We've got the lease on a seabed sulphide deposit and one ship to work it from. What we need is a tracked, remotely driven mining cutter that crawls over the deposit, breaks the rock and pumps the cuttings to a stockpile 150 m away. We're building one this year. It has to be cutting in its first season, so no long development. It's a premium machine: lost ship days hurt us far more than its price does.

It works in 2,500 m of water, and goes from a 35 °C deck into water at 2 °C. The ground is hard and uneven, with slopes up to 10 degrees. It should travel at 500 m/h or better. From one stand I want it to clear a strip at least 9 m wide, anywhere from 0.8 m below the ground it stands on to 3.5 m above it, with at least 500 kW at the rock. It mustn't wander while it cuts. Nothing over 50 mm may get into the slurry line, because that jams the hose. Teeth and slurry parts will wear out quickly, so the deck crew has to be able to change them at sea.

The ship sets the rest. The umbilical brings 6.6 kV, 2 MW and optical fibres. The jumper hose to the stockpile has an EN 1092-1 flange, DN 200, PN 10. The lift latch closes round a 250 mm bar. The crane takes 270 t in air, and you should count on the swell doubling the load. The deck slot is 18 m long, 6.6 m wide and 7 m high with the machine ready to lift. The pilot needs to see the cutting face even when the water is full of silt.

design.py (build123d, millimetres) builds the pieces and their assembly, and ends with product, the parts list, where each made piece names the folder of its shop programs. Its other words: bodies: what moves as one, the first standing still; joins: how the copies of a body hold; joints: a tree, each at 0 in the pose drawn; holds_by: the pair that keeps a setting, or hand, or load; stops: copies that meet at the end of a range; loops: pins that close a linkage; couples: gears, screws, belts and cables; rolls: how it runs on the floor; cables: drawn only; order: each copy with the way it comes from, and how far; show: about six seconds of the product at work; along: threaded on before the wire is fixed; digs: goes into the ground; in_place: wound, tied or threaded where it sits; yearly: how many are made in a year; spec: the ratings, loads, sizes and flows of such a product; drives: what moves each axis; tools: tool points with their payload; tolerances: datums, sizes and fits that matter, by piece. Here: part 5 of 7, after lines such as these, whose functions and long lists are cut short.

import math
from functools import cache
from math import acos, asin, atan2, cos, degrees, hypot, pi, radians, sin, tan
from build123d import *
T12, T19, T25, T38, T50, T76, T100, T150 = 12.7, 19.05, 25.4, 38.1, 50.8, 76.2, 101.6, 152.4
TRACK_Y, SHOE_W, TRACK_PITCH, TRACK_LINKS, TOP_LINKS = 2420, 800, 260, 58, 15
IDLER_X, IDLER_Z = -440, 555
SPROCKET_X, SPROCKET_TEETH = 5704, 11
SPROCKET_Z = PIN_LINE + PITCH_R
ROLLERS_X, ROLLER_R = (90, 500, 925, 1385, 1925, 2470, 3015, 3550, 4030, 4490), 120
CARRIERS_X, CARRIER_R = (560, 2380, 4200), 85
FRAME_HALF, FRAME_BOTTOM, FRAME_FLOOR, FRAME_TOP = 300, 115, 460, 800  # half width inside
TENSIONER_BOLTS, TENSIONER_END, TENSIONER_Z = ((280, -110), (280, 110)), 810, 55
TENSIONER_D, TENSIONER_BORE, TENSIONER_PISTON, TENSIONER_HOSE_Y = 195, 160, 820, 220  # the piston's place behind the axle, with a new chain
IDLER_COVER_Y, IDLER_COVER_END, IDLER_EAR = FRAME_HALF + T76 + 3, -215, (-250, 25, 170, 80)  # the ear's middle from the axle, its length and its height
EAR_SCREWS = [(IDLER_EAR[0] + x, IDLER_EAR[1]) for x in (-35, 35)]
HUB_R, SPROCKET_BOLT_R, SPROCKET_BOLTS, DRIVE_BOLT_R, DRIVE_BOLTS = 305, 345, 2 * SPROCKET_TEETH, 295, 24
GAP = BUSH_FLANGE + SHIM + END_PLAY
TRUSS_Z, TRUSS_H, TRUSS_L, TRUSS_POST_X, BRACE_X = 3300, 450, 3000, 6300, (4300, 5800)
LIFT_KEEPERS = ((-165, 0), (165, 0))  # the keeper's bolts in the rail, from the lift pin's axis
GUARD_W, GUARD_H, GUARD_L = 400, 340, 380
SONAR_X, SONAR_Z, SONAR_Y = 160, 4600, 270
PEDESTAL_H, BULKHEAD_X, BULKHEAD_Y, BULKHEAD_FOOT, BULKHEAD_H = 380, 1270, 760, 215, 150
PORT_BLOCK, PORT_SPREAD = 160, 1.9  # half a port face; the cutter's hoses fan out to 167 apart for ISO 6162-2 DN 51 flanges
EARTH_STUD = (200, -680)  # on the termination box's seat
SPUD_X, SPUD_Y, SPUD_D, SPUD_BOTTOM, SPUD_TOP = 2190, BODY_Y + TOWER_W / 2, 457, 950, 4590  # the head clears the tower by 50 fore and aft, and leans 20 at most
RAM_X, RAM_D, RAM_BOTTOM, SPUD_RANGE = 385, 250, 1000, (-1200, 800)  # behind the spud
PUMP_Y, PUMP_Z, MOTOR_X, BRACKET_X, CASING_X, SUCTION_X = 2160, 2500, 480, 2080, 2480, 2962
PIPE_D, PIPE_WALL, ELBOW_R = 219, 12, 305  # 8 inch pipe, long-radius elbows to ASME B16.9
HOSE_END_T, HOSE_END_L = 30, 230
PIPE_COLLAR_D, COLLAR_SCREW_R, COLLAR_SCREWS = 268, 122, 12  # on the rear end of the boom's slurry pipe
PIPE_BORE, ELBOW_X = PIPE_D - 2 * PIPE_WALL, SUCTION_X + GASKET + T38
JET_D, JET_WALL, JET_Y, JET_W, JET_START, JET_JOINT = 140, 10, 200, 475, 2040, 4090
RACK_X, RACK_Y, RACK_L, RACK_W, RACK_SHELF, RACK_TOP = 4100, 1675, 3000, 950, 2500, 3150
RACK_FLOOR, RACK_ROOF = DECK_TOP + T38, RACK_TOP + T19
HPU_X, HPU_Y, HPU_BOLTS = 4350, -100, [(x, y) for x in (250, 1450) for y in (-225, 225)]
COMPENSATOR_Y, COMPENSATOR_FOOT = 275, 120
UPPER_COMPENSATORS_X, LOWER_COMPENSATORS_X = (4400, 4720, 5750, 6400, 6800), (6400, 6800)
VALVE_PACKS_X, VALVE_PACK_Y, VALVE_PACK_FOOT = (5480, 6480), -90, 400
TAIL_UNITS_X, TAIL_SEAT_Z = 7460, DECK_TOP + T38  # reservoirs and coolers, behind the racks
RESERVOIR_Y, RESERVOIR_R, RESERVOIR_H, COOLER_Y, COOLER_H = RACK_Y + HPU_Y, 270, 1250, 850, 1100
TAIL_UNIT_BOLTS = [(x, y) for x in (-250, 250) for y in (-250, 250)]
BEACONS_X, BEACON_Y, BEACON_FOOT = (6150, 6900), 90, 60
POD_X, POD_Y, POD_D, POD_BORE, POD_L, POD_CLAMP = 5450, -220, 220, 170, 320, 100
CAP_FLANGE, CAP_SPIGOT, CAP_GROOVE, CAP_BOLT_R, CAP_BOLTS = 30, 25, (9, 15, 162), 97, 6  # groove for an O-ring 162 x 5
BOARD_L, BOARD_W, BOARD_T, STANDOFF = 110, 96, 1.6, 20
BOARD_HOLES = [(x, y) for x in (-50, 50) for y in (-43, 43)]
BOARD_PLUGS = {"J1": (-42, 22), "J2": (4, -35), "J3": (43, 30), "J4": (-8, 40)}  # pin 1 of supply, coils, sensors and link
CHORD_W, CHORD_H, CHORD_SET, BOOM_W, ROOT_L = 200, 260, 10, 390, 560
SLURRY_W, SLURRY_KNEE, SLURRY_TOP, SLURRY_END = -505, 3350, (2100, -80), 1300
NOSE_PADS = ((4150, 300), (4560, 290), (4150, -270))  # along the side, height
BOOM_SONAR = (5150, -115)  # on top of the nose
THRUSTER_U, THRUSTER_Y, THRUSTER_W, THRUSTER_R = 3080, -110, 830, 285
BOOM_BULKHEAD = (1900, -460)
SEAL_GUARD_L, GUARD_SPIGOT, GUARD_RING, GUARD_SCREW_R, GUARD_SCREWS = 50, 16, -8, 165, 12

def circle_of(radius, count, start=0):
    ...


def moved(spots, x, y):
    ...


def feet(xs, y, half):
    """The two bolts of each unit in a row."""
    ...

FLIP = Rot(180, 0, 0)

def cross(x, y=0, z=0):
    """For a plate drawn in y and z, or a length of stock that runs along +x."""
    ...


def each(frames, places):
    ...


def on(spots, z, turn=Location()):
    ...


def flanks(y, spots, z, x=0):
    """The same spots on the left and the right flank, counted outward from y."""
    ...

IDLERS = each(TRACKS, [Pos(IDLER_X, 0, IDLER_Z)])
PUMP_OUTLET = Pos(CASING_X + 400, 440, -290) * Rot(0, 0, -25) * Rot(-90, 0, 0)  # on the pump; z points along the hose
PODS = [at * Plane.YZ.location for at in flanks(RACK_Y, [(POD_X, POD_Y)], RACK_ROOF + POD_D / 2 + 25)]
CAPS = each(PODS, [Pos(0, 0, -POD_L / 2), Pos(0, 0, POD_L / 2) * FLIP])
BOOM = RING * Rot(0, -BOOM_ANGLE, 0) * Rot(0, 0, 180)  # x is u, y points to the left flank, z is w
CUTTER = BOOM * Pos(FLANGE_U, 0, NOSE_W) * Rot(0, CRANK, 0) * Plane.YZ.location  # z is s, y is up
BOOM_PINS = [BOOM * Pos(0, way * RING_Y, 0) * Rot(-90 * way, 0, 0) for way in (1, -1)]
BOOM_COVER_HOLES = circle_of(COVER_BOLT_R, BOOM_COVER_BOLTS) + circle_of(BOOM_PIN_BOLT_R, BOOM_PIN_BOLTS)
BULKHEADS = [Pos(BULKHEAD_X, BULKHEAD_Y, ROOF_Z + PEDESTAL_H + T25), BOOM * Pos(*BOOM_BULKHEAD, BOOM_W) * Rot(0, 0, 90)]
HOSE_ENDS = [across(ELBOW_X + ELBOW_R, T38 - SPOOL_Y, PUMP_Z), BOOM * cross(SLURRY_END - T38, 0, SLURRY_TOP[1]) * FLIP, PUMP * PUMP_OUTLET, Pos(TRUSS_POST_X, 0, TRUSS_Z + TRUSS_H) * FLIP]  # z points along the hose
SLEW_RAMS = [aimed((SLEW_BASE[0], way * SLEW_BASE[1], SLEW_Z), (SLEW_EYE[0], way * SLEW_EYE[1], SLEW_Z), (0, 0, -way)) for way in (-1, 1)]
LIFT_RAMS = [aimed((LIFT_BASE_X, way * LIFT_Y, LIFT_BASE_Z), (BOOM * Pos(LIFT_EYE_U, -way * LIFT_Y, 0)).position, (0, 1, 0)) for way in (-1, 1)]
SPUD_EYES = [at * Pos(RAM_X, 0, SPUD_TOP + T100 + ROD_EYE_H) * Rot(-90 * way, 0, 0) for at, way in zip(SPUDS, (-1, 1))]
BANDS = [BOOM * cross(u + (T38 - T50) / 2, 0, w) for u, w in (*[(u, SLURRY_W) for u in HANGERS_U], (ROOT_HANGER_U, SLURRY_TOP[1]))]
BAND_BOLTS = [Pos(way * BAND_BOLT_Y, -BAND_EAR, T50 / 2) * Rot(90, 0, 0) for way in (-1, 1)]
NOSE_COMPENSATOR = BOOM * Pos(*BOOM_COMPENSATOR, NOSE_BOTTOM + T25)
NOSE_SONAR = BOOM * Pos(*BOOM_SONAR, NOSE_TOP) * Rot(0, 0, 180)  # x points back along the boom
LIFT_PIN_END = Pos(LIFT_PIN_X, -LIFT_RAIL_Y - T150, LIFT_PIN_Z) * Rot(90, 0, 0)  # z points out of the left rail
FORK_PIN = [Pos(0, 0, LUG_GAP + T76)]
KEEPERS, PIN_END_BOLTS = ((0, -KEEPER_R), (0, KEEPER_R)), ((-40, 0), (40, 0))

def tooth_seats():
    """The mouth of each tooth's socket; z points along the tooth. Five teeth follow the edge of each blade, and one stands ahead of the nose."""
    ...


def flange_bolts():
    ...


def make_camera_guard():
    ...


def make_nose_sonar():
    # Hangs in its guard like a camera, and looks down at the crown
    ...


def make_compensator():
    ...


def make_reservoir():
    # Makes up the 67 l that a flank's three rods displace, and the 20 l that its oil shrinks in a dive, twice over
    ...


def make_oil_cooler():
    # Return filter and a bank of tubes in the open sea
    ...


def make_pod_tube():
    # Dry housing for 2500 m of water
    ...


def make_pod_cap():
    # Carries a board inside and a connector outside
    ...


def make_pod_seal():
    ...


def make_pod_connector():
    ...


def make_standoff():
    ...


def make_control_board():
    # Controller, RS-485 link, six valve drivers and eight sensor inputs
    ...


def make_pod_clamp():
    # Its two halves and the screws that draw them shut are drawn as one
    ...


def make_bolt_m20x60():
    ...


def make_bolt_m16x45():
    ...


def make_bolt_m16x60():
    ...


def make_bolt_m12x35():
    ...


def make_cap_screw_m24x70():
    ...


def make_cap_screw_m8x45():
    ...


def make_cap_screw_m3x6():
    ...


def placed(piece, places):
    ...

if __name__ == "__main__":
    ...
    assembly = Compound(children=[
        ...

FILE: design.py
        *placed(make_pod_tube(), PODS),  # Pod tube
        *placed(make_pod_cap(), CAPS),  # Pod cap
        *placed(make_pod_seal(), each(CAPS, [Pos(0, 0, (CAP_GROOVE[0] + CAP_GROOVE[1]) / 2)])),  # Pod seal
        *placed(make_pod_connector(), each(CAPS, [Pos(0, 0, -CAP_FLANGE) * FLIP])),  # Pod connector
        *placed(make_standoff(), each(CAPS, on(BOARD_HOLES, CAP_SPIGOT))),  # Standoff
        *placed(make_control_board(), each(CAPS, [Pos(0, 0, CAP_SPIGOT + STANDOFF)])),  # Control board
        *placed(make_cap_screw_m3x6(), each(CAPS, on(BOARD_HOLES, CAP_SPIGOT + STANDOFF + BOARD_T))),  # Cap screw M3x6
        *placed(make_cap_screw_m8x45(), each(CAPS, on(circle_of(CAP_BOLT_R, CAP_BOLTS), -CAP_FLANGE, FLIP))),  # Cap screw M8x45
        *placed(make_cap_screw_m8x45(), each([BOOM * cross(SLURRY_END - T38, 0, SLURRY_TOP[1])], on(circle_of(COLLAR_SCREW_R, COLLAR_SCREWS), 9, FLIP))),  # Cap screw M8x45
        *placed(make_pod_clamp(), flanks(RACK_Y, [(POD_X + x, POD_Y) for x in (-POD_CLAMP, POD_CLAMP)], RACK_ROOF)),  # Pod clamp
        *placed(make_bolt_m12x35(), flanks(RACK_Y, [(POD_X + x, POD_Y + y) for x in (-POD_CLAMP, POD_CLAMP) for y in (-135, 135)], RACK_ROOF + 15)),  # Bolt M12x35
        *placed(make_reservoir(), flanks(RESERVOIR_Y, [(TAIL_UNITS_X, 0)], TAIL_SEAT_Z)),  # Reservoir
        *placed(make_oil_cooler(), flanks(COOLER_Y, [(TAIL_UNITS_X, 0)], TAIL_SEAT_Z)),  # Oil cooler
        *placed(make_bolt_m20x60(), [at for y in (RESERVOIR_Y, COOLER_Y) for at in flanks(y, TAIL_UNIT_BOLTS, TAIL_SEAT_Z + T25, TAIL_UNITS_X)]),  # Bolt M20x60
        NOSE_COMPENSATOR * make_compensator(),  # Compensator-15
        *placed(make_bolt_m12x35(), each([NOSE_COMPENSATOR], on(feet([0], 0, COMPENSATOR_FOOT), 15))),  # Bolt M12x35
        *placed(make_bolt_m16x45(), each(each(SPUD_EYES, FORK_PIN), on(KEEPERS + PIN_END_BOLTS, T19))),  # Bolt M16x45
        *placed(make_bolt_m16x60(), each(BANDS, BAND_BOLTS)),  # Bolt M16x60
        *placed(make_cap_screw_m24x70(), each(IDLERS, [Pos(x, way * IDLER_COVER_Y, z) * Rot(-90 * way, 0, 0) for way in (-1, 1) for x, z in EAR_SCREWS])),  # Cap screw M24x70
        *placed(make_bolt_m20x60(), each(BOOM_PINS, on(BOOM_COVER_HOLES[1::2], GAP + T150 + T25))),  # Bolt M20x60
        *placed(make_bolt_m16x45(), each([LIFT_PIN_END], on(LIFT_KEEPERS + PIN_END_BOLTS, T19))),  # Bolt M16x45
        *placed(make_camera_guard(), [NOSE_SONAR * cross(-GUARD_L / 2, 0, GUARD_H / 2)]),  # Camera guard
        NOSE_SONAR * Pos(0, 0, GUARD_H - 16) * make_nose_sonar(),  # Nose sonar-1
        *placed(make_bolt_m12x35(), each([NOSE_SONAR], on([(0, -70), (0, 70)], GUARD_H))),  # Bolt M12x35
    ])


# ---------------------------------------------------------------- product

S355 = "structural steel S355"
WHITE, CREAM, TEAL, DARK, BLACK = "#efeee9 paint", "#ddd8c2 paint", "#19a0b4 paint", "#55575c paint", "#1e1e21 paint"
SIDES = (("left", -1, 1), ("right", 1, 2))  # name, sign of y, number of the copy
X, Y, Z = (1, 0, 0), (0, 1, 0), (0, 0, 1)
TEETH = len(tooth_seats())
IDLER_YOKE_UNIT = "track idler 690 with yoke and hydraulic recoil tensioner 160/100 x 220, with reducing, check and relief valves, oil-filled"
ROLLER_AXLE_UNIT = "track roller 240, double flange, with end collars, oil-filled"
CARRIER_STAND_UNIT = "track carrier roller 170, double flange, on a stand, oil-filled"
TRAVEL_MOTOR_UNIT = "planetary final drive gearbox 250:1, 220 kN m, with hydraulic piston motor 160 cm3, spring brake 1100 N m and speed encoder"
SLEW_BARREL_UNIT = "subsea hydraulic cylinder 280/160 x 1330, 350 bar, spherical eyes, load-holding and relief valves, in-rod position encoder"
LIFT_BARREL_UNIT = "subsea hydraulic cylinder 250/160 x 810, 350 bar, spherical eyes, counterbalance valve, in-rod position encoder"
THRUSTER_DUCT_UNIT = "hydraulic ducted thruster 500 mm, 50 kW, with piston motor and speed encoder"
BEARING_CUP_UNIT = "taper roller bearing 32040 X, 200 x 310 x 70"
REDUCER_CASE_UNIT = "planetary gearbox 34:1, 140 kN m, with hydraulic piston motor 1000 cm3, 600 kW, torque limiter and speed encoder"
SPUD_BARREL_UNIT = "subsea hydraulic cylinder 200/125 x 2000, 250 bar, trunnion mounted with its bearing blocks, spherical rod eye, lock valve, stroke encoder"
PUMP_MOTOR_UNIT = "dredge pump set 200 mm: oil-filled cage motor 3.3 kV 450 kW 990 rpm with resolver, bearing frame and high-chromium pump"
SONAR_TILT_DRIVE_UNIT = "multibeam imaging sonar on a hydraulic rotary tilt actuator with encoder, 600 N m"


def made(folder, material=S355, finish=WHITE):
    return {"folder": folder, "material": material, "finish": finish}


def bought(name, material, finish, grams, threads=None):
    return {"bought": name, "material": material, "finish": finish, "grams": grams, **({"threads": threads} if threads else {})}


def tapped(d, depth, spots, z, way):
    pitch = {3: 0.5, 12: 1.75, 20: 2.5, 24: 3}[d]
    return [{"male": False, "d": d, "pitch": pitch, "from": [x, y, z], "to": [x, y, z + way * depth]} for x, y in spots]


def copies(name, first, last):
    return [f"{name}-{k}" for k in range(first, last + 1)]


def welded(piece, *others):
    return [[piece, other, "weld"] for other in others]


def put(names, *moves):
    """A step of assembly; the moves lead from its place outward."""
    return {"put": names, **({"path": [list(move) for move in moves]} if moves else {})}


def point(frame, *xyz):
    return list((frame * Pos(*xyz)).position)


def forward(length):
    """A move along the cutter's axis."""
    return heading(CUTTER, 0, 0, length)


def heading(frame, *xyz):
    return list((frame * Pos(*xyz)).position - frame.position)


def joint(name, kind, on, moves, at, axis, travel=None):
    return {"name": name, "type": kind, "on": on, "moves": moves, "at": list(at), "axis": list(axis), **({"range": list(travel)} if travel else {})}


def cylinder_joints(name, on, places, sizes, pin, swing):
    """The barrel's hinge and the rod's slide."""
    barrel, rod = places
    out = (rod.position - barrel.position).length - sizes[4]
    return [joint(f"{name} barrel", "hinge", on, f"{name} barrel", barrel.position, pin, swing),
            joint(f"{name} rod", "slide", f"{name} barrel", f"{name} rod", rod.position, heading(barrel, 1, 0, 0), (-out, sizes[5] - out))]


def wheels(name, xs, z):
    """Rollers of both tracks, each on a hinge of its own."""
    spots = [(x, way * TRACK_Y, z) for way in (-1, 1) for x in xs]
    return [joint(f"{name} {k}", "hinge", "chassis", f"{name} {k}", at, Y) for k, at in enumerate(spots, 1)]


def cable(d, corners, radius=0, beside=0, across=Z, above=0, spread=(1, 1)):
    """A hose or cable along corners that are rounded to radius, or as widely as they allow. A body's name among the corners says what carries those after it.
    beside shifts the run sideways, and above square to that; across is the sideways direction at its start; spread multiplies the shift at each end, to meet the ports."""
    body, owners, spots = "chassis", [], []
    for corner in corners:
        if isinstance(corner, str):
            body = corner
        else:
            owners.append(body)
            spots.append(Vector(corner))
    runs = [b - a for a, b in zip(spots, spots[1:])]
    ways, normal = [run.normalized() for run in runs], Vector(across)
    normal = (normal - ways[0] * normal.dot(ways[0])).normalized()
    shift = normal * beside + ways[0].cross(normal) * above
    through = [(owners[0], spots[0] + shift, ways[0])]
    first = (owners[0], spots[0] + shift * spread[0], ways[0])
    for k in range(1, len(runs)):
        angle = ways[k - 1].get_angle(ways[k])
        room = min(runs[k - 1].length / (1 + (k > 1)), runs[k].length / (1 + (k < len(runs) - 1)))
        lead = min(room, radius * tan(radians(angle / 2))) if radius else room
        turned = shift.rotate(Axis((0, 0, 0), ways[k - 1].cross(ways[k])), angle)
        through += [(owners[k], spots[k] - ways[k - 1] * lead + shift, ways[k - 1]), (owners[k], spots[k] + ways[k] * lead + turned, ways[k])]
        shift = turned
    through.append((owners[-1], spots[-1] + shift, ways[-1]))
    last = (owners[-1], spots[-1] + shift * spread[1], ways[-1])
    kept = [first] + [a for a, b in zip(through[1:], through[2:]) if min((a[1] - b[1]).length, (a[1] - through[0][1]).length) > min(d + 20, 2 * d)] + [last]
    return {"d": d, "finish": "black rubber", "through": [[owner, [round(v, 1) for v in at], [round(v, 4) for v in way]] for owner, at, way in kept]}


def hoses(d, corners, radius=0, across=Z, spread=(1, 1)):
    """Flow and return, with the lead of the drive's encoder between them."""
    return [cable(size, corners, radius, beside, across, 0, spread) for size, beside in ((d, -d / 2 - 8), (d, d / 2 + 8), (LEAD, 0))]


def cutter_hoses(corners, across):
    """Two flow and two return hoses of 50 bore, round the case drain and the encoder's lead."""
    return [cable(d, corners, 0, beside, across, above, (PORT_SPREAD, PORT_SPREAD)) for d, beside, above in (*[(70, a, b) for a in (-44, 44) for b in (-44, 44)], (25, 0, 0), (LEAD, 0, 44))]


def level_leads(way):
    """From the level sensor of each compensator, and of the reservoir, to the top or the outer side of a valve pack."""
    boss, upper, lower, pack = RACK_Y + COMPENSATOR_Y - 25, RACK_SHELF + T25 + 460, RACK_FLOOR + 460, RACK_SHELF + T25 + 340
    return [cable(SENSOR_LEAD, flank(way, *corners), 50) for corners in (
        *[((x, boss, upper), (x, y, upper), (end, y, upper), (end, y, pack)) for x, y, end in ((4400, 1660, 5220), (4720, 1700, 5220), (6800, 1660, 6680))],
        *[((x, boss, upper), (x, 1700, upper), (x, 1700, pack)) for x in (5750, 6415)],
        *[((x - 25, boss + 25, lower), (x - 130, boss + 25, lower), (x - 130, 2110, lower), (x - 130, 2110, 2700), (x - 130, PACK_OUT, 2700)) for x in LOWER_COMPENSATORS_X],
        ((4935, 1867, 3330), (4935, 1520, 3330), (4880, 1520, 3270), (4880, 1520, upper), (5220, 1520, upper), (5220, 1520, pack)),
        ((TAIL_UNITS_X - RESERVOIR_R, RESERVOIR_Y, upper + 30), (6740, RESERVOIR_Y, upper + 30), (6740, RESERVOIR_Y, pack)))]


def flank(way, *corners):
    return [c if isinstance(c, str) else (c[0], way * c[1], c[2]) for c in corners]


def in_boom(*corners):
    return ["boom", *[point(BOOM, *c) for c in corners]]


def overhead(y, z):
    """The free loop over the ring, shifted by y and z."""
    corners = ((250, 600, 5030), "ring", (-300, 620, 4560), (-1000, 620, 4390), "boom", (-1850, 560, 4400), (-2400, 480, 3900))
    return [c if isinstance(c, str) else (c[0], c[1] + y, c[2] + z) for c in corners]


def pod_leads(cap):
    """From the bulkhead connector round the board's edge to each of its plugs."""
    under, over, top = CAP_SPIGOT + STANDOFF / 2, CAP_SPIGOT + STANDOFF + 40, CAP_SPIGOT + STANDOFF + BOARD_T + 7
    rounds = {"J1": (-72, 15), "J2": (4, -70), "J3": (74, 15), "J4": (-10, 74)}
    return [cable(4, [point(cap, *p) for p in ((0, 0, 0), (0, 0, under), (*rounds[name], under), (*rounds[name], over), (*plug, over), (*plug, top))], 16) for name, plug in BOARD_PLUGS.items()]


def flank_cables(name, way, k):
    """What both flanks have alike."""
    slew, lift = SLEW_RAMS[k - 1][0], LIFT_RAMS[k - 1][0]
    return [
        # power unit to valve packs and reservoir, compensators to the oil-filled housings
        *[cable(40, flank(way, (x, 1740, 2300), (x, 2110, 2300), (x, 2110, 2640), (x, PACK_OUT, 2640))) for x in (6560, 6620)],
        *[cable(40, flank(way, (x, 1790, HPU_Z), (x, 2110, HPU_Z), (x - 650, 2110, z), (x - 650, PACK_OUT, z)), 150) for x, z in ((6110, 2600), (6210, 2670))],
        cable(50, flank(way, (TAIL_UNITS_X - RESERVOIR_R, RESERVOIR_Y, HPU_Z), (6910, RESERVOIR_Y, HPU_Z))),
        # return oil and the cutter loop's flushing oil through filter and cooler to the reservoir
        cable(50, flank(way, (6910, RESERVOIR_Y - 90, HPU_Z - 60), (7170, RESERVOIR_Y - 90, HPU_Z - 60), (7170, 1150, HPU_Z - 60), (6900, COOLER_Y, TAIL_SEAT_Z + 80), (TAIL_UNITS_X - 200, COOLER_Y, TAIL_SEAT_Z + 80)), 160),
        cable(50, flank(way, (TAIL_UNITS_X, COOLER_Y + 200, TAIL_SEAT_Z + COOLER_H - 60), (TAIL_UNITS_X, RESERVOIR_Y - RESERVOIR_R, TAIL_SEAT_Z + COOLER_H - 60))),
        *[cable(20, flank(way, *corners), 80) for corners in (
            ((4902, 1975, 3300), (4830, 1975, 3300), (4830, 2200, 3300), (3900, 2200, 3060), (1800, 2200, 3060), (1800, 2200, {-1: 2787, 1: 2907}[way])),  # pump motor or transformer
            ((4400, 1861, 2760), (4400, 1740, 2760), (3860, 1740, 2760), (3860, 1740, 4100), (3550, 1740, 4100)),  # junction box
            ((4400, 2039, 2760), (4400, 2200, 2760), (4830, 2200, HPU_Z), (4830, 1840, HPU_Z)),  # power unit's motor
            ((4720, 1861, 2760), (4720, 1410, 2760), (4780, 1410, 3300), (4450, 1300, 4130), (4450, 450, 4130)),  # termination box
            ((5750, 1861, 2760), (5750, 1735, 2760)),  # front valve pack
            ((6400, 1861, 2760), (6400, 1830, 2760), (6440, 1766, 2760), (6440, 1735, 2760)),  # rear valve pack
            ((6400, 1861, 2130), (6400, 1780, 2130), (6400, 1780, 2440), (6400, 1130, 2440), (6070, 1085, 2100), (6070, 1085, 1300), (SPROCKET_X, 1085, SPROCKET_Z + 85), (SPROCKET_X, 1700, SPROCKET_Z + 85)),  # the final drive's gear oil, which a shaft seal parts from its motor's
            ((6800, 2039, 2760), (6800, 2125, 2760), (6800, 2125, 2130), (6800, 2039, 2130)), ((6800, 1861, 2130), (6800, 1740, 2130)))],  # pumps' cases
        # bulkhead under the cutter's loop to the power unit's last pump
        *hoses(70, [*BULKHEAD_FEEDS[way], *flank(way, (6350, 930, 3000), (6795, 930, 2200), (6795, 1410, 2200))], 330, (1, 1, 0), (1.6, 1)),
        # valve packs to travel motor, slew cylinder and spud cylinder
        *hoses(40, flank(way, (6250, PACK_IN, 2620), (6250, 1000, 2620), (6070, 1000, 2100), (6070, 1000, 1200), (SPROCKET_X, 1000, 900), (SPROCKET_X, 1000, SPROCKET_Z), (SPROCKET_X, 1700, SPROCKET_Z)), 220, X),
        cable(25, flank(way, (SPROCKET_X, 1700, SPROCKET_Z - 85), (SPROCKET_X, 1060, SPROCKET_Z - 85), (6150, 1060, 1150), (6820, 1060, 1330), (6820, 1060, 1960), (TAIL_UNITS_X, 1160, 1960),
                        (TAIL_UNITS_X, RESERVOIR_Y - RESERVOIR_R, 1960)), 100),  # the travel motor's case drain
        *[cable(20, flank(way, (6330, PACK_IN, 2570), (6330, 925, 2570), (6070, 925, 2100), (6070, 925, 1250), (5060, 1500, 940), (5060, TRACK_Y - TENSIONER_HOSE_Y, 940), (5060, TRACK_Y - TENSIONER_HOSE_Y, IDLER_Z + TENSIONER_Z),
                          (700, TRACK_Y - TENSIONER_HOSE_Y, IDLER_Z + TENSIONER_Z), (700, TRACK_Y - TENSIONER_D / 2, IDLER_Z + TENSIONER_Z)), 90, beside, X) for beside in (-11, 11)],  # the tensioner's feed and relief, inside the track frame
        *hoses(32, [*flank(way, (5250, PACK_IN, 2620), (5250, 1100, 2620), (4500, 1100, 2620), (4000, 800, 2010), (3400, 800, 2010), (2950, 880, 2010), (2950, 880, 2250)),
                    f"{name} slew barrel", point(slew, 310, 620, 0), point(slew, 310, 230, 0)], 170, X),
        *hoses(32, flank(way, (5130, 1500, 2620), (4300, 1500, 2620), (3700, SPUD_Y, 2800), (SPUD_X + RAM_X + RAM_D / 2, SPUD_Y, 2800)), 400),
        # valve packs over the roof to the head manifold, on to the ring and down to the lift cylinder
        *hoses(32, flank(way, (5550, PACK_IN, 2620), (5550, 1080, 2620), (4200, 1080, 4170), (3600, 800, 4100), (2700, 440, 4100), (1900, 440, 4300), (1250, 440, 4370), (1250, 55, 4370), (875, 55, 4370)), 190, X),
        *hoses(32, [*flank(way, (685, 55, 4316), (540, 55, 4316), (540, 378, 4316), (-250, 378, 4316)), *HEAD_LOOPS[way], "ring", *flank(way, (-800, 300, 3600), (-620, 300, 3710), (-458, 300, 3710))], 0, Y),
        *hoses(32, ["ring", *flank(way, (-390, 395, 3710), (-390, 700, 3710), (-900, 560, 3400)), *in_boom(*LIFT_DROPS[way]),
                    f"{name} lift barrel", point(lift, 800, 182, 0), point(lift, 400, 182, 0)], 0, X),
        # multiplexer to junction box, on to both boards of the pod, and from the boards to the valve packs
        cable(22, flank(way, (4050, 450, 3950), (4050, 1640, 3950), (3550, 1640, 3950)), 150),
        cable(22, flank(way, (3550, 1540, 3780), (3950, 1455, 3780), (4300, 1455, POD_Z), (5190, 1455, POD_Z)), 200),
        cable(22, flank(way, (3550, 1600, 3780), (3950, 1600, 3780), (4300, 1660, 3200), (5950, 1660, 3200), (5950, 1455, POD_Z), (5710, 1455, POD_Z)), 100),
        cable(18, flank(way, (5190, 1455, POD_Z), (4830, 1455, POD_Z), (4830, 1500, 2800), (5170, 1500, 2800)), 100),
        cable(18, flank(way, (5710, 1455, POD_Z), (6050, 1455, POD_Z), (6050, 1500, 2800), (6170, 1500, 2800)), 90),
        *level_leads(way),
        # junction box to cameras and beacons
        cable(LEAD, flank(way, (3550, 1500, 3700), (3800, 1500, 3700), (3800, 1420, 3400), (3200, 1400, 3440), (3200, 900, 3440), (1560, 900, 3580), (1560, 1780, 3560), (1040, 1780, 3540)), 100),
        cable(LEAD, flank(way, (3550, 1820, 3850), (4000, 1820, 3850), (4300, 1560, 3750), (4700, 1560, 3750), (4700, 1745, 3750)), 100),
        *[cable(LEAD, flank(way, (3550, 1680 + 30 * n, 3780), (3950, 1680 + 30 * n, 3780), (4300, 1700 + 20 * n, 3185), (x - 350, 1700 + 20 * n, 3185), (x - 200, 1765, 3260), (x - 26, 1765, 3260)), 150) for n, x in enumerate(BEACONS_X)],
    ]


LEAD, SENSOR_LEAD, PACK_IN, PACK_OUT, HPU_Z, POD_Z = 14, 10, RACK_Y + VALVE_PACK_Y - 190, RACK_Y + VALVE_PACK_Y + 190, RACK_FLOOR + 300, PODS[0].position.Z
HEAD_LOOPS = {-1: ((-1150, -480, 4300), (-1650, -480, 3880), (-1300, -420, 3520)), 1: ((-900, 220, 4250), (-1130, 200, 3900))}
LIFT_DROPS = {-1: ((1600, 530, 990), (2000, 520, 850), (1900, 480, 300), (1750, 380, -250)), 1: ((1250, -560, 850), (1300, -560, 250), (1750, -450, -250))}
BULKHEAD_FEEDS = {-1: ((BULKHEAD_X, BULKHEAD_Y - PORT_BLOCK, 4505), (BULKHEAD_X, 310, 4505), (2600, 470, 4420), (5300, 250, 4330), (5300, 250, 3000), (5600, -930, 3000)),
                  1: ((BULKHEAD_X + PORT_BLOCK, BULKHEAD_Y, 4505), (1900, BULKHEAD_Y, 4505), (3300, 850, 4200), (4750, 930, 4200), (5300, 930, 3450))}
HEAD_FEED = ((6560, PACK_IN, 2620), (6560, 1110, 2620), (4800, 1110, 4330), (3300, 700, 4340), (1800, 700, 4360), (1500, 570, 4370), (800, 570, 4370), (800, 110, 4370))

# Rails. 6.6 kV 200 A: ship's umbilical, termination box, transformer. The ship's stop button opens the umbilical's breaker; a watchdog in each board drops its valves' coils.
# 3.3 kV 350 A: transformer's fuses and contactors to the pump motor (95 A) and both power units (145 A each), which are never all at full load at once:
# the right rear board reads the transformer's current meter, and cuts the cutter pumps' stroke at 350 A.
# Every power cable has an earth core, and the umbilical's earth has its own stud on the chassis.
# 24 V 50 A: transformer to both junction boxes, and on to the four boards (5 A each), cameras (5 A each), both sonars (3 A each) and beacons; RS-485 shares these cables.
# 350 bar: two pumps of each power unit feed its two valve packs. The last pumps of both drive the cutter in a closed loop, with 750 l/min each.
# Each board drives the six coils of one pack, and has eight 4-20 mA inputs for the leads that end in that pack: the encoders' come back beside the hoses.
# Front boards: three cylinders, three compensators and the main compensator. Rear boards: a track, four compensators and the reservoir; on the left also the sonar's tilt and
# the compensator in the boom's nose, on the right the thruster and the cutter. A level under a quarter warns the pilot; under a tenth it stops the pumps and opens the breaker.
# Front packs: the slew, lift and spud cylinder of their flank. Rear packs: a track each; jet pump and sonar tilt on the left, thruster and the cutter pumps' stroke on the right.
# Brakes and load-holding valves close by springs when the pressure falls. Cross-port reliefs hold slew and travel to 350 bar, and each spud to 500 kN.
# All return oil passes a filter and a cooler on its way to the reservoir of its flank; case drains go straight in. A balance hose makes one vessel of both reservoirs.
# Each tensioner takes its oil from the pressure gallery of its flank's rear pack.
CABLES = [
    *[run for flank_of in SIDES for run in flank_cables(*flank_of)],
    *[run for cap in CAPS for run in pod_leads(cap)],
    cable(60, [(4200, 450, 3900), (4200, 1300, 3900), (3930, 1400, 3400), (3930, 2280, 2700), (2850, 2280, 2700)], 300),
    cable(50, [(2850, 2020, 2300), (3400, 2020, 2300), (3900, 1575, HPU_Z), (HPU_X, 1575, HPU_Z)], 300),
    cable(50, [(2850, 2150, 2450), (3850, 2150, 2450), (3850, 1000, 2450), (3850, 0, 2700), (3850, -1575, HPU_Z), (HPU_X, -1575, HPU_Z)], 220),
    cable(50, [(1680, 1900, 2250), (1680, -900, 2250), (1680, -1500, PUMP_Z), (1680, -1870, PUMP_Z)], 300),
    cable(LEAD, [(1600, 1900, 2250), (1600, -900, 2250), (1600, -1500, PUMP_Z), (1600, -1870, PUMP_Z)], 300),  # the pump's resolver
    cable(LEAD, [(BRACE_X[0] + EARTH_STUD[0], y, z) for y, z in ((-450, 3900), (EARTH_STUD[1], 3900), (EARTH_STUD[1], 3808))], 60),  # earth; its ring lug isn't drawn
    cable(28, [(2850, 2100, 2800), (3780, 2100, 2800), (3780, 1780, 3720), (3550, 1780, 3720)], 150),
    cable(28, [(3550, 1560, 3880), (3780, 1560, 3880), (3780, -1560, 3880), (3550, -1560, 3880)], 150),
    # the nose's sonar: over the deck to the boom's bulkhead, on in the cutter's lead, and from the roof's bulkhead to the right junction box
    cable(LEAD, in_boom((BOOM_SONAR[0] - 37, BOOM_SONAR[1], 555), (4800, BOOM_SONAR[1], 555), (4000, -430, 430), (BOOM_BULKHEAD[0] + PORT_BLOCK, -430, 430)), 150),
    cable(LEAD, [(1340, BULKHEAD_Y + PORT_BLOCK, 4460), (1340, 1090, 4460), (3400, 1090, 4460), (3400, 1480, 4460)], 100),
    # sonar: tilt hoses from the head manifold, signals from the junction box
    *hoses(16, [(685, 60, 4390), (560, 60, 4390), (560, 440, SONAR_Z), (SONAR_X, 440, SONAR_Z), (SONAR_X, SONAR_Y, SONAR_Z)], 90, Z),
    cable(LEAD, [(3400, -1480, 4150), (3400, -1000, 4150), (2900, -610, 4060), (2050, -610, 4060), (1800, -610, 4200), (1100, -610, 4230), (850, -500, 4480), (700, -150, 4480), "sonar", (SONAR_X + 110, -100, SONAR_Z)], 150),
    # cutter: pilot hoses to both pumps' stroke controls; one high loop from bulkhead to bulkhead, and on inside the boom
    *hoses(16, [(6750, PACK_IN, 2600), (6750, 1280, 2600), (6750, 1280, 2350), (6750, 1410, 2350)], 90, X),
    *hoses(16, [(6790, PACK_IN, 2690), (6790, -1280, 2690), (6790, -1280, 2350), (6790, -1410, 2350)], 90, X),

    *cutter_hoses([point(BULKHEADS[0], 0, 0, BULKHEAD_H), point(BULKHEADS[0], 0, 0, 620), *overhead(0, 0), point(BULKHEADS[1], 0, 0, 560), point(BULKHEADS[1], 0, 0, BULKHEAD_H)], Y),
    *cutter_hoses([*in_boom((*BOOM_BULKHEAD, BOOM_W), (*BOOM_BULKHEAD, 40), (2750, 0, 25), (4200, 0, 25)), point(CUTTER, 0, 0, -850), point(CUTTER, 0, 0, -520)], Y),
    # case drains: thruster and jet pump join the cutter's at the boom's bulkhead, and all go on from the roof's bulkhead to the right reservoir
    cable(16, in_boom((THRUSTER_U, THRUSTER_Y - 230, THRUSTER_W - 42), (THRUSTER_U, -600, THRUSTER_W - 42), (2700, -600, 520), (2300, BOOM_BULKHEAD[1], 470), (BOOM_BULKHEAD[0] + PORT_BLOCK, BOOM_BULKHEAD[1], 470)), 120),
    cable(16, in_boom((1720, JET_Y - 45, JET_W + 62), (1720, 0, JET_W + 62), (1800, -150, 470), (1800, BOOM_BULKHEAD[1] + PORT_BLOCK, 470)), 120),
    cable(25, [(BULKHEAD_X, BULKHEAD_Y + PORT_BLOCK, 4505), (BULKHEAD_X, 1031, 4505), (4800, 1031, 4505), (5900, 1031, 3450), (TAIL_UNITS_X, RESERVOIR_Y, 3450), (TAIL_UNITS_X, RESERVOIR_Y, TAIL_SEAT_Z + RESERVOIR_H)], 200),
    # the balance hose, of 50 bore, takes back what the cutter's loop and the boom's drains carry from one flank to the other: 30 l/min at 0.02 bar
    cable(70, [(TAIL_UNITS_X + RESERVOIR_R + x, y * RESERVOIR_Y, TAIL_SEAT_Z + 100) for x, y in ((0, -1), (260, -1), (260, 1), (0, 1))], 250),
    # the level of the compensator in the boom's nose: to the boom's bulkhead, on in the cutter's lead and that of its left feed, and up to the left rear pack
    cable(SENSOR_LEAD, [*in_boom((*BOOM_BULKHEAD, BOOM_W), (*BOOM_BULKHEAD, 40), (2750, 0, 25), (4200, 0, 25)), point(NOSE_COMPENSATOR, 0, 140, 460), point(NOSE_COMPENSATOR, 0, 25, 460)], 0, 0, Y, -44, (PORT_SPREAD, 0)),
    cable(LEAD, [(6730, -1410, 2330), (6730, -1280, 2330), (6730, -1280, 2660), (6730, -PACK_IN, 2660)], 60),
    # the compensator in the boom's nose to the oil of reducer and bearing cartridge
    cable(20, ["boom", point(NOSE_COMPENSATOR, 0, -89, 235), point(NOSE_COMPENSATOR, 0, -190, 235), point(CUTTER, -250, 0, -480), point(CUTTER, -192, 0, -250), point(CUTTER, -192, 0, -40)], 70),
    # thruster, jet pump and sonar tilt: from the rear packs over the roof to the head manifold; the first two go on beside the cutter's loop
    *[run for way in (-1, 1) for run in hoses(32, flank(way, *HEAD_FEED), 190, X)],
    *[cable(16, flank(-1, *HEAD_FEED), 260, beside, X) for beside in (56, 74)],
    *hoses(25, [(730, 0, 4424.5), (730, 0, 4600), (730, 330, 4750), *overhead(-150, -20), *[point(BOOM, *c) for c in ((2250, -620, 760), (2700, -680, 620), (THRUSTER_U, -680, THRUSTER_W), (THRUSTER_U, THRUSTER_Y - 230, THRUSTER_W))]], 0, X),
    *hoses(32, [(825, 0, 4424.5), (825, 0, 4620), (825, 200, 4900), *overhead(-230, -10), *[point(BOOM, *c) for c in ((1880, -130, 960), (1720, -60, 750), (1720, JET_Y, 750), (1720, JET_Y, JET_W + 80))]], 0, X),
    # cross-port lines between the ring's manifolds
    *[{**cable(22, ["ring", (-380, -205, z), (-380, 205, z)]), "finish": "stainless steel"} for z in (3640, 3690, 3740, 3790)],
    # slurry: from the boom through the ring to the pump, with a wide bend in the body that gives and takes the 250 that slew and lift ask; and from the pump to the jumper hose
    cable(PIPE_D, [point(HOSE_ENDS[0], 0, 0, HOSE_END_L), (ELBOW_X + ELBOW_R, 200, PUMP_Z), (1000, -20, PUMP_Z), (300, 0, PUMP_Z), *in_boom((300, 0, SLURRY_TOP[1])), point(HOSE_ENDS[1], 0, 0, HOSE_END_L)], 950),
    cable(PIPE_D, [point(HOSE_ENDS[2], 0, 0, HOSE_END_L), point(HOSE_ENDS[2], 0, 0, 1330), (4600, 0, 2210), (TRUSS_POST_X, 0, 2210), point(HOSE_ENDS[3], 0, 0, HOSE_END_L)], 800),
]

product = {
    "name": "Tracked seafloor mining cutter",
    "yearly": 1,
    # Bolts and cap screws are class 8.8, since harder ones crack under the anodes' hydrogen. They are in zinc flake, tightened by torque on thread lock; the M3 and M8 screws are A4-80.
    # Faces that pass a drive's torque by friction are blasted and primed with zinc silicate only.
    "pieces": {
        "Track side front": made("track_side_front"),
        "Track side rear": made("track_side_rear"),
        "Track floor front": made("track_floor_front"),
        "Track floor rear": made("track_floor_rear"),
        "Tensioner wall": made("tensioner_wall"),
        "Track top front": made("track_top_front"),
        "Track top rear": made("track_top_rear"),
        "Idler guard": made("idler_guard"),
        "Idler slide": made("idler_slide"),
        "Drive plate": made("drive_plate"),
        "Drive doubler": made("drive_doubler"),
        "Sprocket guard": made("sprocket_guard"),
        "Rock guard": made("rock_guard"),
        "Nose port ring": made("nose_port_ring"),
        "Tensioner port ring": made("tensioner_port_ring"),
        "Hand hole ring": made("hand_hole_ring"),
        "Beam pad": made("beam_pad"),
        "Idler cover": made("idler_cover"),
        "Idler cover pad": made("idler_cover_pad"),
        "Idler yoke": bought(IDLER_YOKE_UNIT, "steel", TEAL, 300000, [{"male": False, "d": 24, "pitch": 3, "from": [x, way * (IDLER_COVER_Y - T38), z], "to": [x, way * (IDLER_COVER_Y - T38 - 45), z]} for way in (-1, 1) for x, z in EAR_SCREWS]),
        "Tensioner": bought(IDLER_YOKE_UNIT, "steel", TEAL, 115000, tapped(24, 50, moved(TENSIONER_BOLTS, -IDLER_X, 0), FRAME_FLOOR + T50 - IDLER_Z, 1)),
        "Idler wheel": bought(IDLER_YOKE_UNIT, "steel", TEAL, 520000),
        "Roller axle": bought(ROLLER_AXLE_UNIT, "steel", TEAL, 75000),
        "Roller shell": bought(ROLLER_AXLE_UNIT, "steel", TEAL, 95000),
        "Carrier stand": bought(CARRIER_STAND_UNIT, "steel", WHITE, 85000),
        "Carrier shell": bought(CARRIER_STAND_UNIT, "steel", BLACK, 45000),
        "Travel motor": bought(TRAVEL_MOTOR_UNIT, "steel", TEAL, 780000, tapped(24, 55, circle_of(DRIVE_BOLT_R, DRIVE_BOLTS), -FRAME_HALF, 1)),
        "Drive hub": bought(TRAVEL_MOTOR_UNIT, "steel", TEAL, 900000, tapped(24, 50, circle_of(SPROCKET_BOLT_R, SPROCKET_BOLTS), -T76 / 2, -1)),
        "Sprocket": made("sprocket", "wear steel 450 HB", BLACK),
        "Track": bought("crawler track chain, 58 links of 260 pitch, with 800 single-grouser shoes", "steel", BLACK, 6400000),
        "Beam sole": made("beam_sole"),
        "Beam web": made("beam_web"),
        "Beam top": made("beam_top"),
        "Beam step": made("beam_step"),
        "Beam tie": made("beam_tie"),
        "Body floor": made("body_floor"),
        "Front bulkhead": made("front_bulkhead"),
        "Rear bulkhead": made("rear_bulkhead"),
        "Slew base lug": made("slew_base_lug"),
        "Slurry cross pipe": made("slurry_cross_pipe"),
        "Pipe stand": made("pipe_stand"),
        "Hose flange": made("hose_flange"),
        "Slurry elbow": bought("butt-weld elbow 90 deg, 8 inch, long radius, ASME B16.9", "mild steel S235", WHITE, 29000),
        "Body web front": made("body_web_front"),
        "Body web rear": made("body_web_rear"),
        "Suction flange": made("suction_flange"),
        "Suction gasket": bought("flat gasket DN 200, PN 10, full face, 3 thick, EN 1514-1", "rubber NBR", "black rubber", 220),
        "Mid deck": made("mid_deck"),
        "Body roof": made("body_roof"),
        "Foot lug": made("foot_lug"),
        "Foot lug doubler": made("foot_lug_doubler"),
        "Inner lug": made("inner_lug"),
        "Inner lug doubler": made("inner_lug_doubler"),
        "Head lug": made("head_lug"),
        "Pin sleeve": made("pin_sleeve"),
        "Head lug doubler": made("head_lug_doubler"),
        "Head lug rib": made("head_lug_rib"),
        "Sonar cheek": made("sonar_cheek"),
        "Lift rail": made("lift_rail"),
        "Lift pin": made("lift_pin", "alloy steel 42CrMo4"),
        "Lift pin keeper": made("lift_pin_keeper", S355, DARK),
        "Pedestal": made("pedestal"),
        "Bulkhead seat": made("bulkhead_seat"),
        "Side girder front": made("side_girder_front"),
        "Side deck": made("side_deck"),
        "Leg rib": made("leg_rib"),
        "Leg core": made("leg_core"),
        "Front outrigger": made("front_outrigger"),
        "Rear outrigger": made("rear_outrigger"),
        "Cradle rail": made("cradle_rail"),
        "Cradle plate": made("cradle_plate"),
        "Tower shelf": made("tower_shelf"),
        "Guide frame": made("guide_frame"),
        "Tower post": made("tower_post"),
        "Front tower cheek": made("front_tower_cheek"),
        "Rear tower cheek": made("rear_tower_cheek"),
        "Tower head side": made("tower_head_side"),
        "Tower head end": made("tower_head_end"),
        "Tower rung side": made("tower_rung_side"),
        "Tower rung end": made("tower_rung_end"),
        "Tower crown frame": made("tower_crown_frame"),
        "Shoulder arm": made("shoulder_arm"),
        "Shoulder arm cap": made("shoulder_arm_cap"),
        "Camera guard": made("camera_guard"),
        "Junction shelf": made("junction_shelf"),
        "Junction stay": made("junction_stay"),
        "Junction guard": made("junction_guard"),
        "Keel": made("keel"),
        "Deck joist": made("deck_joist"),
        "Side girder rear": made("side_girder_rear"),
        "Tail girder": made("tail_girder"),
        "Deck sole": made("deck_sole"),
        "Belly plate": made("belly_plate"),
        "Rear deck": made("rear_deck"),
        "Tail plate": made("tail_plate"),
        "Truss post": made("truss_post"),
        "Truss brace": made("truss_brace"),
        "Truss flange": made("truss_flange"),
        "Truss web": made("truss_web"),
        "Riser plate": made("riser_plate"),
        "Termination seat": made("termination_seat"),
        "Tail seat": made("tail_seat"),
        "Tower clamp": bought("twin line clamp 16 on a weld plate, DIN 3015-3", "steel", BLACK, 1900),
        "Ring face": made("ring_face"),
        "Ring bearing plate": made("ring_bearing_plate"),
        "Ring post plate": made("ring_post_plate"),
        "Ring post liner": made("ring_post_liner"),
        "Ring corner plate": made("ring_corner_plate"),
        "Bush sleeve": made("bush_sleeve"),
        "Lift lug": made("lift_lug"),
        "Slew lug": made("slew_lug"),
        "Ring manifold seat": made("ring_manifold_seat"),
        "Ring hatch": made("ring_hatch", S355, DARK),
        "Main bush": made("main_bush", "phosphor bronze", "bronze"),
        "Pivot seal": bought("double-lip pin wiper seal 250 x 266 x 10, NBR, with a stainless case", "rubber NBR", "black rubber", 160),
        "Main pin": made("main_pin", "alloy steel 42CrMo4", "chrome"),
        "Boom pin": made("boom_pin", "alloy steel 42CrMo4", "chrome"),
        "Thrust shim": made("thrust_shim", "stainless steel 316", "stainless steel"),
        "Pin cover": made("pin_cover", S355, DARK),
        "Boom pin cover": made("boom_pin_cover", S355, DARK),
        "Grease nipple": bought("grease nipple M10x1, DIN 71412 A, straight", "zinc steel", "zinc steel", 6.1, [{"male": True, "d": 10, "pitch": 1, "from": [0, 0, -5.5], "to": [0, 0, 0]}]),
        "Slew barrel": bought(SLEW_BARREL_UNIT, "steel", TEAL, 560000),
        "Slew rod": bought(SLEW_BARREL_UNIT, "steel", "chrome", 370000),
        "Eye pin": made("eye_pin", "alloy steel 42CrMo4", "chrome"),
        "Pin keeper": made("pin_keeper", S355, DARK),
        "Boom root wall": made("boom_root_wall"),
        "Boom chord": made("boom_chord"),
        "Boom lug wall": made("boom_lug_wall"),
        "Boom diaphragm": made("boom_diaphragm"),
        "Deck cleat": made("deck_cleat"),
        "Boom neck wall": made("boom_neck_wall"),
        "Boom root backing": made("boom_root_backing"),
        "Boom root plate": made("boom_root_plate"),
        "Boom cheek": made("boom_cheek"),
        "Boom gusset": made("boom_gusset"),
        "Boom collar": made("boom_collar"),
        "Boom inner cheek": made("boom_inner_cheek"),
        "Inner pin sleeve": made("inner_pin_sleeve"),
        "Boom fork web": made("boom_fork_web"),
        "Nose pad": made("nose_pad"),
        "Boom deck": made("boom_deck"),
        "Nose top": made("nose_top"),
        "Nose bottom": made("nose_bottom"),
        "Nose liner": made("nose_liner"),
        "Nose side": made("nose_side"),
        "Boom flange": made("boom_flange"),
        "Slurry hanger": made("slurry_hanger"),
        "Slurry root hanger": made("slurry_root_hanger"),
        "Slurry nose pipe": made("slurry_nose_pipe"),
        "Slurry riser pipe": made("slurry_riser_pipe"),
        "Slurry root pipe": made("slurry_root_pipe"),
        "Slurry pipe band": made("slurry_pipe_band"),
        "Slurry nose flange": made("slurry_nose_flange"),
        "Slurry collar": made("slurry_collar"),
        "Slurry end flange": made("slurry_end_flange"),
        "Jet saddle front": made("jet_saddle_front"),
        "Jet saddle rear": made("jet_saddle_rear"),
        "Jet pipe front": made("jet_pipe_front", S355, CREAM),
        "Jet pipe stub": made("jet_pipe_stub", S355, CREAM),
        "Jet pipe sleeve": bought("fabric-reinforced water hose, 140 bore, 10 bar, 150 long", "rubber NBR", "black rubber", 1300),
        "Jet pipe clamp": bought("heavy-duty bolt hose clamp 162-174, 30 wide, 316", "stainless steel 316", "stainless steel", 450),
        "Jet flange tapped": made("jet_flange_tapped"),
        "Jet flange": made("jet_flange"),
        "Jet pipe rear": made("jet_pipe_rear", S355, CREAM),
        "Thruster pad": made("thruster_pad"),
        "Thruster guard": made("thruster_guard"),
        "Hose guard": made("hose_guard"),
        "Boom lifting eye": made("boom_lifting_eye"),
        "Jet pump": bought("axial jet water pump 120 mm, 40 kW, hydraulic, with inlet strainer", "stainless steel 316", "stainless steel", 52000),
        "Lift barrel": bought(LIFT_BARREL_UNIT, "steel", TEAL, 720000),
        "Lift rod": bought(LIFT_BARREL_UNIT, "steel", "chrome", 260000),
        "Thruster duct": bought(THRUSTER_DUCT_UNIT, "aluminium", "#d9cf6a paint", 62000),
        "Thruster propeller": bought(THRUSTER_DUCT_UNIT, "stainless steel 316", "stainless steel", 11000),
        "Housing flange": made("housing_flange", S355, CREAM),
        "Cutter housing": made("cutter_housing", "cast steel", CREAM),
        "Suction duct": made("suction_duct", "cast steel", CREAM),
        "Jet nozzle pipe": made("jet_nozzle_pipe", S355, CREAM),
        "Back plate": made("back_plate", S355, CREAM),
        "Bearing cartridge": made("bearing_cartridge", S355, CREAM),
        "Suction hood": made("suction_hood", "alloy steel 42CrMo4", CREAM),
        "Jet pipe guard": made("jet_pipe_guard", S355, CREAM),
        "Depth marker": made("depth_marker", S355, CREAM),
        "Jet pipe web": made("jet_pipe_web", S355, CREAM),
        "Sizing grille": made("sizing_grille", "alloy steel 42CrMo4", DARK),
        "Bearing cup": bought(BEARING_CUP_UNIT, "bearing steel 100Cr6", "steel", 6500),
        "Bearing cone": bought(BEARING_CUP_UNIT, "bearing steel 100Cr6", "steel", 12500),
        "Cutter shaft": made("cutter_shaft", "alloy steel 42CrMo4", "steel"),
        "Shaft collar": made("shaft_collar", "alloy steel 42CrMo4", "blackened steel"),
        "Sleeve seal": bought("O-ring 232 x 5 NBR", "rubber NBR", "black rubber", 18),
        "Seal sleeve": made("seal_sleeve", "stainless steel 316", "stainless steel"),
        "Cutter seal": bought("cassette shaft seal 240 x 280 x 20, NBR, for mud", "rubber NBR", "black rubber", 800),
        "Seal guard": made("seal_guard", S355, CREAM),
        "Reducer case": bought(REDUCER_CASE_UNIT, "steel", DARK, 1050000),
        "Reducer output": bought(REDUCER_CASE_UNIT, "steel", "steel", 95000),
        "Spigot seal": bought("O-ring 302 x 5 NBR", "rubber NBR", "black rubber", 24),
        "Crown": made("crown", "alloy steel 42CrMo4", CREAM),
        "Crown hub": made("crown_hub", S355, CREAM),
        "Nose cap": made("nose_cap", S355, CREAM),
        "Nose seal": bought("O-ring 242 x 5 NBR", "rubber NBR", "black rubber", 19),
        "Tooth": bought("chisel cutter tooth with carbide edge, forged, 1200 MPa, shank 52 x 80 with pin hole", "steel", CREAM, 5300),
        "Tooth holder": bought("weld-on tooth holder for shank 52 x 80, forged, 900 MPa", "steel", CREAM, 4500),
        "Tooth pin": bought("coiled spring pin 16 x 100, heavy duty, ISO 8748", "steel", "steel", 120),
        "Flange dowel": bought("hardened dowel pin 25 m6 x 80, steel, ISO 8734", "steel", "steel", 305),
        "Spud guide": made("spud_guide", "wear steel 450 HB"),
        "Spud barrel": bought(SPUD_BARREL_UNIT, "steel", TEAL, 420000),
        "Spud rod": bought(SPUD_BARREL_UNIT, "steel", "chrome", 290000),
        "Spud trunnion block": bought(SPUD_BARREL_UNIT, "steel", TEAL, 13000),
        "Spud tube": made("spud_tube"),
        "Spud head": made("spud_head"),
        "Spud lug": made("spud_lug"),
        "Spud eye": made("spud_eye"),
        "Spud blade": made("spud_blade", "wear steel 450 HB"),
        "Spud fin": made("spud_fin", "wear steel 450 HB"),
        "Tower lid": made("tower_lid", S355, "#3d5a2a paint"),
        "Pump motor": bought(PUMP_MOTOR_UNIT, "steel", TEAL, 2500000),
        "Pump frame": bought(PUMP_MOTOR_UNIT, "steel", WHITE, 1300000),
        "Pump casing": bought(PUMP_MOTOR_UNIT, "cast iron", TEAL, 1500000, [{"male": False, "d": 20, "pitch": 2.5, "from": [SUCTION_X, y, z], "to": [SUCTION_X - 35, y, z]} for y, z in flange_bolts()] + [{"male": False, "d": 20, "pitch": 2.5, "from": point(PUMP_OUTLET, x, y, 0), "to": point(PUMP_OUTLET, x, y, -35)} for x, y in flange_bolts()]),
        "Pump rotor": bought(PUMP_MOTOR_UNIT, "steel", "steel", 1450000),
        "Hose end": bought("swaged end of a slurry hose DN 200, flange EN 1092-1 PN 10 with rubber face", "steel", "zinc steel", 24000),
        "Transformer": bought("subsea transformer 6.6 kV to 3.3 kV and 24 V DC, 2 MVA, oil-filled, with fuses, contactors, current meter and insulation monitor", "steel", WHITE, 5200000),
        "Termination box": bought("umbilical termination box 6.6 kV 200 A with fibre multiplexer and umbilical socket, oil-filled", "stainless steel 316", WHITE, 900000),
        "Junction box": bought("subsea junction box for sensors, cameras and lamps, 24 V, oil-filled", "aluminium", "#c9c8c0 paint", 160000),
        "Hose manifold": bought("hydraulic bulkhead manifold, ports ISO 6162-2, 350 bar", "stainless steel 316", "stainless steel", 45000),
        "Hose bulkhead": bought("hydraulic bulkhead block, 4 x DN 50 with drain and cable gland, ports ISO 6162-2, 350 bar", "stainless steel 316", "stainless steel", 110000),
        "Sonar tilt drive": bought(SONAR_TILT_DRIVE_UNIT, "stainless steel 316", "stainless steel", 55000, [{"male": False, "d": 16, "pitch": 2, "from": [x, way * SONAR_Y, 0], "to": [x, way * (SONAR_Y - 30), 0]} for x in (-75, 75) for way in (-1, 1)]),
        "Sonar head": bought(SONAR_TILT_DRIVE_UNIT, "aluminium", "#b9bcc0 paint", 55000),
        "Nose sonar": bought("multibeam imaging sonar 130 x 20 deg, fixed, on a foot that tilts it 15 deg down, 24 V, 3000 m", "aluminium", "#b9bcc0 paint", 11000, tapped(12, 25, [(0, -70), (0, 70)], 0, -1)),
        "Anode": bought("aluminium anode 45 kg on a steel strap", "aluminium", "zinc", 52000),
        "Rack floor": made("rack_floor"),
        "Rack post": made("rack_post"),
        "Rack shelf": made("rack_shelf"),
        "Rack rail": made("rack_rail"),
        "Rack tie": made("rack_tie"),
        "Rack roof": made("rack_roof"),
        "Rack handrail": made("rack_handrail"),
        "Power unit": bought("subsea hydraulic power unit: oil-filled motor 3.3 kV 700 kW with three piston pumps, 350 bar", "steel", TEAL, 3600000),
        "Valve pack": bought("subsea valve pack, 3 proportional stations with 24 V 0.8 A coils, 350 bar, oil-filled", "aluminium", DARK, 260000),
        "Compensator": bought("spring compensator 10 l, 0.35 to 0.7 bar, with level sensor", "acetal (POM)", TEAL, 22000),
        "Main compensator": bought("spring-loaded oil compensator 50 l, 0.35 to 0.7 bar, with level sensor", "stainless steel 316", "stainless steel", 190000),
        "Reservoir": bought("compensated hydraulic reservoir, 200 l of swing, with level sensor", "stainless steel 316", "stainless steel", 520000),
        "Oil cooler": bought("sea-water oil cooler 120 kW with return filter 10 um, 600 l/min", "stainless steel 316", "stainless steel", 380000),
        "Beacon": bought("acoustic position beacon with depth, heading, pitch and roll sensors, 24 V", "aluminium", "#c9c8c0 paint", 6000),
        "Camera": bought("subsea camera with two LED lamps, 24 V 120 W", "aluminium", DARK, 14000, tapped(12, 25, [(0, -70), (0, 70)], 0, -1)),
        "Pod tube": made("pod_tube", "stainless steel 316", "stainless steel"),
        "Pod cap": made("pod_cap", "stainless steel 316", "stainless steel"),
        "Pod seal": bought("O-ring 162 x 5 NBR", "rubber NBR", "black rubber", 13),
        "Pod connector": bought("subsea bulkhead connector, 25 contacts, keyed, M20, 10 A, 600 bar", "stainless steel 316", "black rubber", 320, [{"male": True, "d": 20, "pitch": 2.5, "from": [0, 0, 0], "to": [0, 0, -30]}]),
        "Standoff": bought("hexagon standoff M3 x 20, male-female", "stainless steel 316", "stainless steel", 4, [{"male": True, "d": 3, "pitch": 0.5, "from": [0, 0, 0], "to": [0, 0, -6]}, *tapped(3, 8, [(0, 0)], STANDOFF, -1)]),
        "Control board": made("control_board", "FR4", "green plastic"),
        "Pod clamp": bought("split pipe clamp 220 with a foot, polypropylene", "PP", "black plastic", 1900),
        "Bolt M24x90": {"bought": "ISO4017 M24x90", "finish": "zinc steel"},
        "Bolt M24x120": {"bought": "ISO4017 M24x120", "finish": "zinc steel"},
        "Bolt M20x60": {"bought": "ISO4017 M20x60", "finish": "zinc steel"},
        "Bolt M24x200": {"bought": "ISO4017 M24x200", "finish": "zinc steel"},
        "Bolt M16x45": {"bought": "ISO4017 M16x45", "finish": "zinc steel"},
        "Bolt M16x60": {"bought": "ISO4017 M16x60", "finish": "zinc steel"},
        "Bolt M16x100": {"bought": "ISO4017 M16x100", "finish": "zinc steel"},
        "Bolt M12x35": {"bought": "ISO4017 M12x35", "finish": "zinc steel"},
        "Cap screw M24x90": bought("hexagon socket cap screw M24 x 90, class 8.8, DIN 912", "steel", "zinc steel", 440, [{"male": True, "d": 24, "pitch": 3, "from": [0, 0, -30], "to": [0, 0, -90]}]),
        "Cap screw M24x70": bought("hexagon socket cap screw M24 x 70, class 8.8, DIN 912", "steel", "zinc steel", 370, [{"male": True, "d": 24, "pitch": 3, "from": [0, 0, -10], "to": [0, 0, -70]}]),
        "Cap screw M8x45": {"bought": "ISO4762 M8x45", "finish": "stainless steel"},
        "Cap screw M3x6": {"bought": "ISO4762 M3x6", "finish": "stainless steel"},
        "Cap screw M10x70": {"bought": "ISO4762 M10x70", "finish": "zinc steel"},
    },
    "bodies": {
        "chassis": ["Beam sole-1"],
        "left yoke": ["Idler yoke-1", *copies("Idler cover", 1, 2), *copies("Idler cover pad", 1, 2), *copies("Cap screw M24x70", 29, 32)],
        "right yoke": ["Idler yoke-2", *copies("Idler cover", 3, 4), *copies("Idler cover pad", 3, 4), *copies("Cap screw M24x70", 33, 36)],
        "left idler": ["Idler wheel-1"],
        "right idler": ["Idler wheel-2"],
        "left sprocket": [*copies("Bolt M24x120", 1, 22), "Drive hub-1", "Sprocket-1"],
        "right sprocket": [*copies("Bolt M24x120", 23, 44), "Drive hub-2", "Sprocket-2"],
        "ring": [*copies("Bolt M12x35", 1, 24), *copies("Bolt M16x45", 9, 16), *copies("Bolt M16x45", 25, 32), *copies("Bolt M20x60", 151, 154),
            *copies("Bush sleeve", 1, 6), *copies("Eye pin", 3, 6), "Hose manifold-2", "Hose manifold-3", *copies("Lift lug", 1, 4), *copies("Main bush", 1, 6),
            *copies("Pin keeper", 3, 6), *copies("Ring bearing plate", 1, 4), *copies("Ring corner plate", 1, 4), *copies("Ring face", 1, 4),
            *copies("Ring hatch", 1, 4), "Ring manifold seat-1", "Ring post liner-1", "Ring post liner-2", "Ring post plate-1", "Ring post plate-2",
            *copies("Slew lug", 1, 4), *copies("Pivot seal", 1, 12)],
        "left slew barrel": ["Slew barrel-1"],
        "right slew barrel": ["Slew barrel-2"],
        "left slew rod": ["Slew rod-1"],
        "right slew rod": ["Slew rod-2"],
        "boom": ["Back plate-1", "Bearing cartridge-1", *copies("Bearing cup", 1, 3), *copies("Bolt M16x45", 17, 24), *copies("Bolt M16x45", 33, 44),
            "Bolt M16x45-59", "Bolt M16x45-60", *copies("Bolt M20x60", 73, 108), *copies("Bolt M20x60", 141, 148), "Boom cheek-1", "Boom cheek-2",
            *copies("Boom chord", 1, 4), "Boom collar-1", "Boom collar-2", "Boom deck-1", "Boom deck-2", "Boom diaphragm-1", "Boom diaphragm-2", "Boom flange-1",
            "Boom gusset-1", "Boom gusset-2", "Boom lifting eye-1", "Boom lifting eye-2", "Boom lug wall-1", "Boom neck wall-1", "Boom root backing-1",
            "Boom root backing-2", "Boom root plate-1", "Boom root plate-2", "Boom root wall-1", *copies("Cap screw M24x70", 1, 28),
            *copies("Cap screw M24x90", 1, 40), "Cutter housing-1", "Cutter seal-1", "Deck cleat-1", "Deck cleat-2", "Eye pin-7", "Eye pin-8",
            *copies("Flange dowel", 1, 4), "Grease nipple-5", "Grease nipple-6", "Hose bulkhead-2", "Hose end-4", "Slurry collar-1", "Slurry end flange-1", *copies("Cap screw M8x45", 25, 36), "Hose guard-1",
            "Camera guard-5", "Nose sonar-1", "Bolt M12x35-80", "Bolt M12x35-81",
            "Housing flange-1", "Jet flange-1", "Jet flange tapped-1", "Jet nozzle pipe-1", "Jet pipe front-1", "Jet pipe rear-1", "Jet pump-1",
            "Jet saddle front-1", "Jet saddle front-2", "Jet saddle rear-1", "Jet saddle rear-2", *copies("Lift lug", 5, 8), "Boom pin-1", "Boom pin-2",
            "Nose bottom-1", "Nose liner-1", "Nose liner-2", "Nose side-1", "Nose side-2", "Nose top-1", "Boom pin cover-1", "Boom pin cover-2", "Pin keeper-7",
            "Pin keeper-8", "Pin sleeve-5", "Pin sleeve-6", "Reducer case-1", "Sizing grille-1", "Slurry hanger-1", "Slurry hanger-2", "Slurry nose pipe-1",
            *copies("Slurry pipe band", 1, 4), "Slurry riser pipe-1", "Slurry root hanger-1", "Slurry root pipe-1", "Spigot seal-1", "Spigot seal-2", "Suction duct-1",
            "Suction hood-1", "Thruster duct-1", "Thruster guard-1", "Thruster pad-1", "Boom inner cheek-1", "Boom inner cheek-2", "Inner pin sleeve-1", "Inner pin sleeve-2",
            *copies("Boom fork web", 1, 6), "Thrust shim-3", "Thrust shim-4", *copies("Nose pad", 1, 2 * len(NOSE_PADS)), "Slurry nose flange-1", *copies("Bolt M16x60", 5, 10),
            "Jet pipe guard-1", "Jet pipe web-1", "Seal guard-1", *copies("Cap screw M10x70", 1, GUARD_SCREWS), "Compensator-15", "Bolt M12x35-78", "Bolt M12x35-79",
            *copies("Bolt M20x60", 191, 226), "Jet pipe stub-1", "Jet pipe sleeve-1", *copies("Jet pipe clamp", 1, 2), "Depth marker-1"],
        "left lift barrel": ["Lift barrel-1"],
        "right lift barrel": ["Lift barrel-2"],
        "left lift rod": ["Lift rod-1"],
        "right lift rod": ["Lift rod-2"],
        "propeller": ["Thruster propeller-1"],
        "cutter": [*copies("Bearing cone", 1, 3), *copies("Bolt M24x90", 97, 100), "Crown-1", "Crown hub-1", "Cutter shaft-1",
            "Nose cap-1", "Reducer output-1", "Seal sleeve-1", "Nose seal-1", "Shaft collar-1", "Sleeve seal-1", *[name for piece in ("Tooth", "Tooth holder", "Tooth pin") for name in copies(piece, 1, TEETH)]],
        "left spud": [*copies("Bolt M16x45", 73, 76), "Eye pin-9", "Pin keeper-9", "Spud lug-1", "Spud lug-2", "Spud blade-1", "Spud eye-1", "Spud fin-1", "Spud fin-2", "Spud head-1", "Spud rod-1", "Spud tube-1"],
        "right spud": [*copies("Bolt M16x45", 77, 80), "Eye pin-10", "Pin keeper-10", "Spud lug-3", "Spud lug-4", "Spud blade-2", "Spud eye-2", "Spud fin-3", "Spud fin-4", "Spud head-2", "Spud rod-2", "Spud tube-2"],
        "impeller": ["Pump rotor-1"],
        "sonar": ["Sonar head-1"],
        **{f"roller {k}": [name] for k, name in enumerate(copies("Roller shell", 1, 2 * len(ROLLERS_X)), 1)},
        **{f"carrier {k}": [name] for k, name in enumerate(copies("Carrier shell", 1, 2 * len(CARRIERS_X)), 1)},
    },
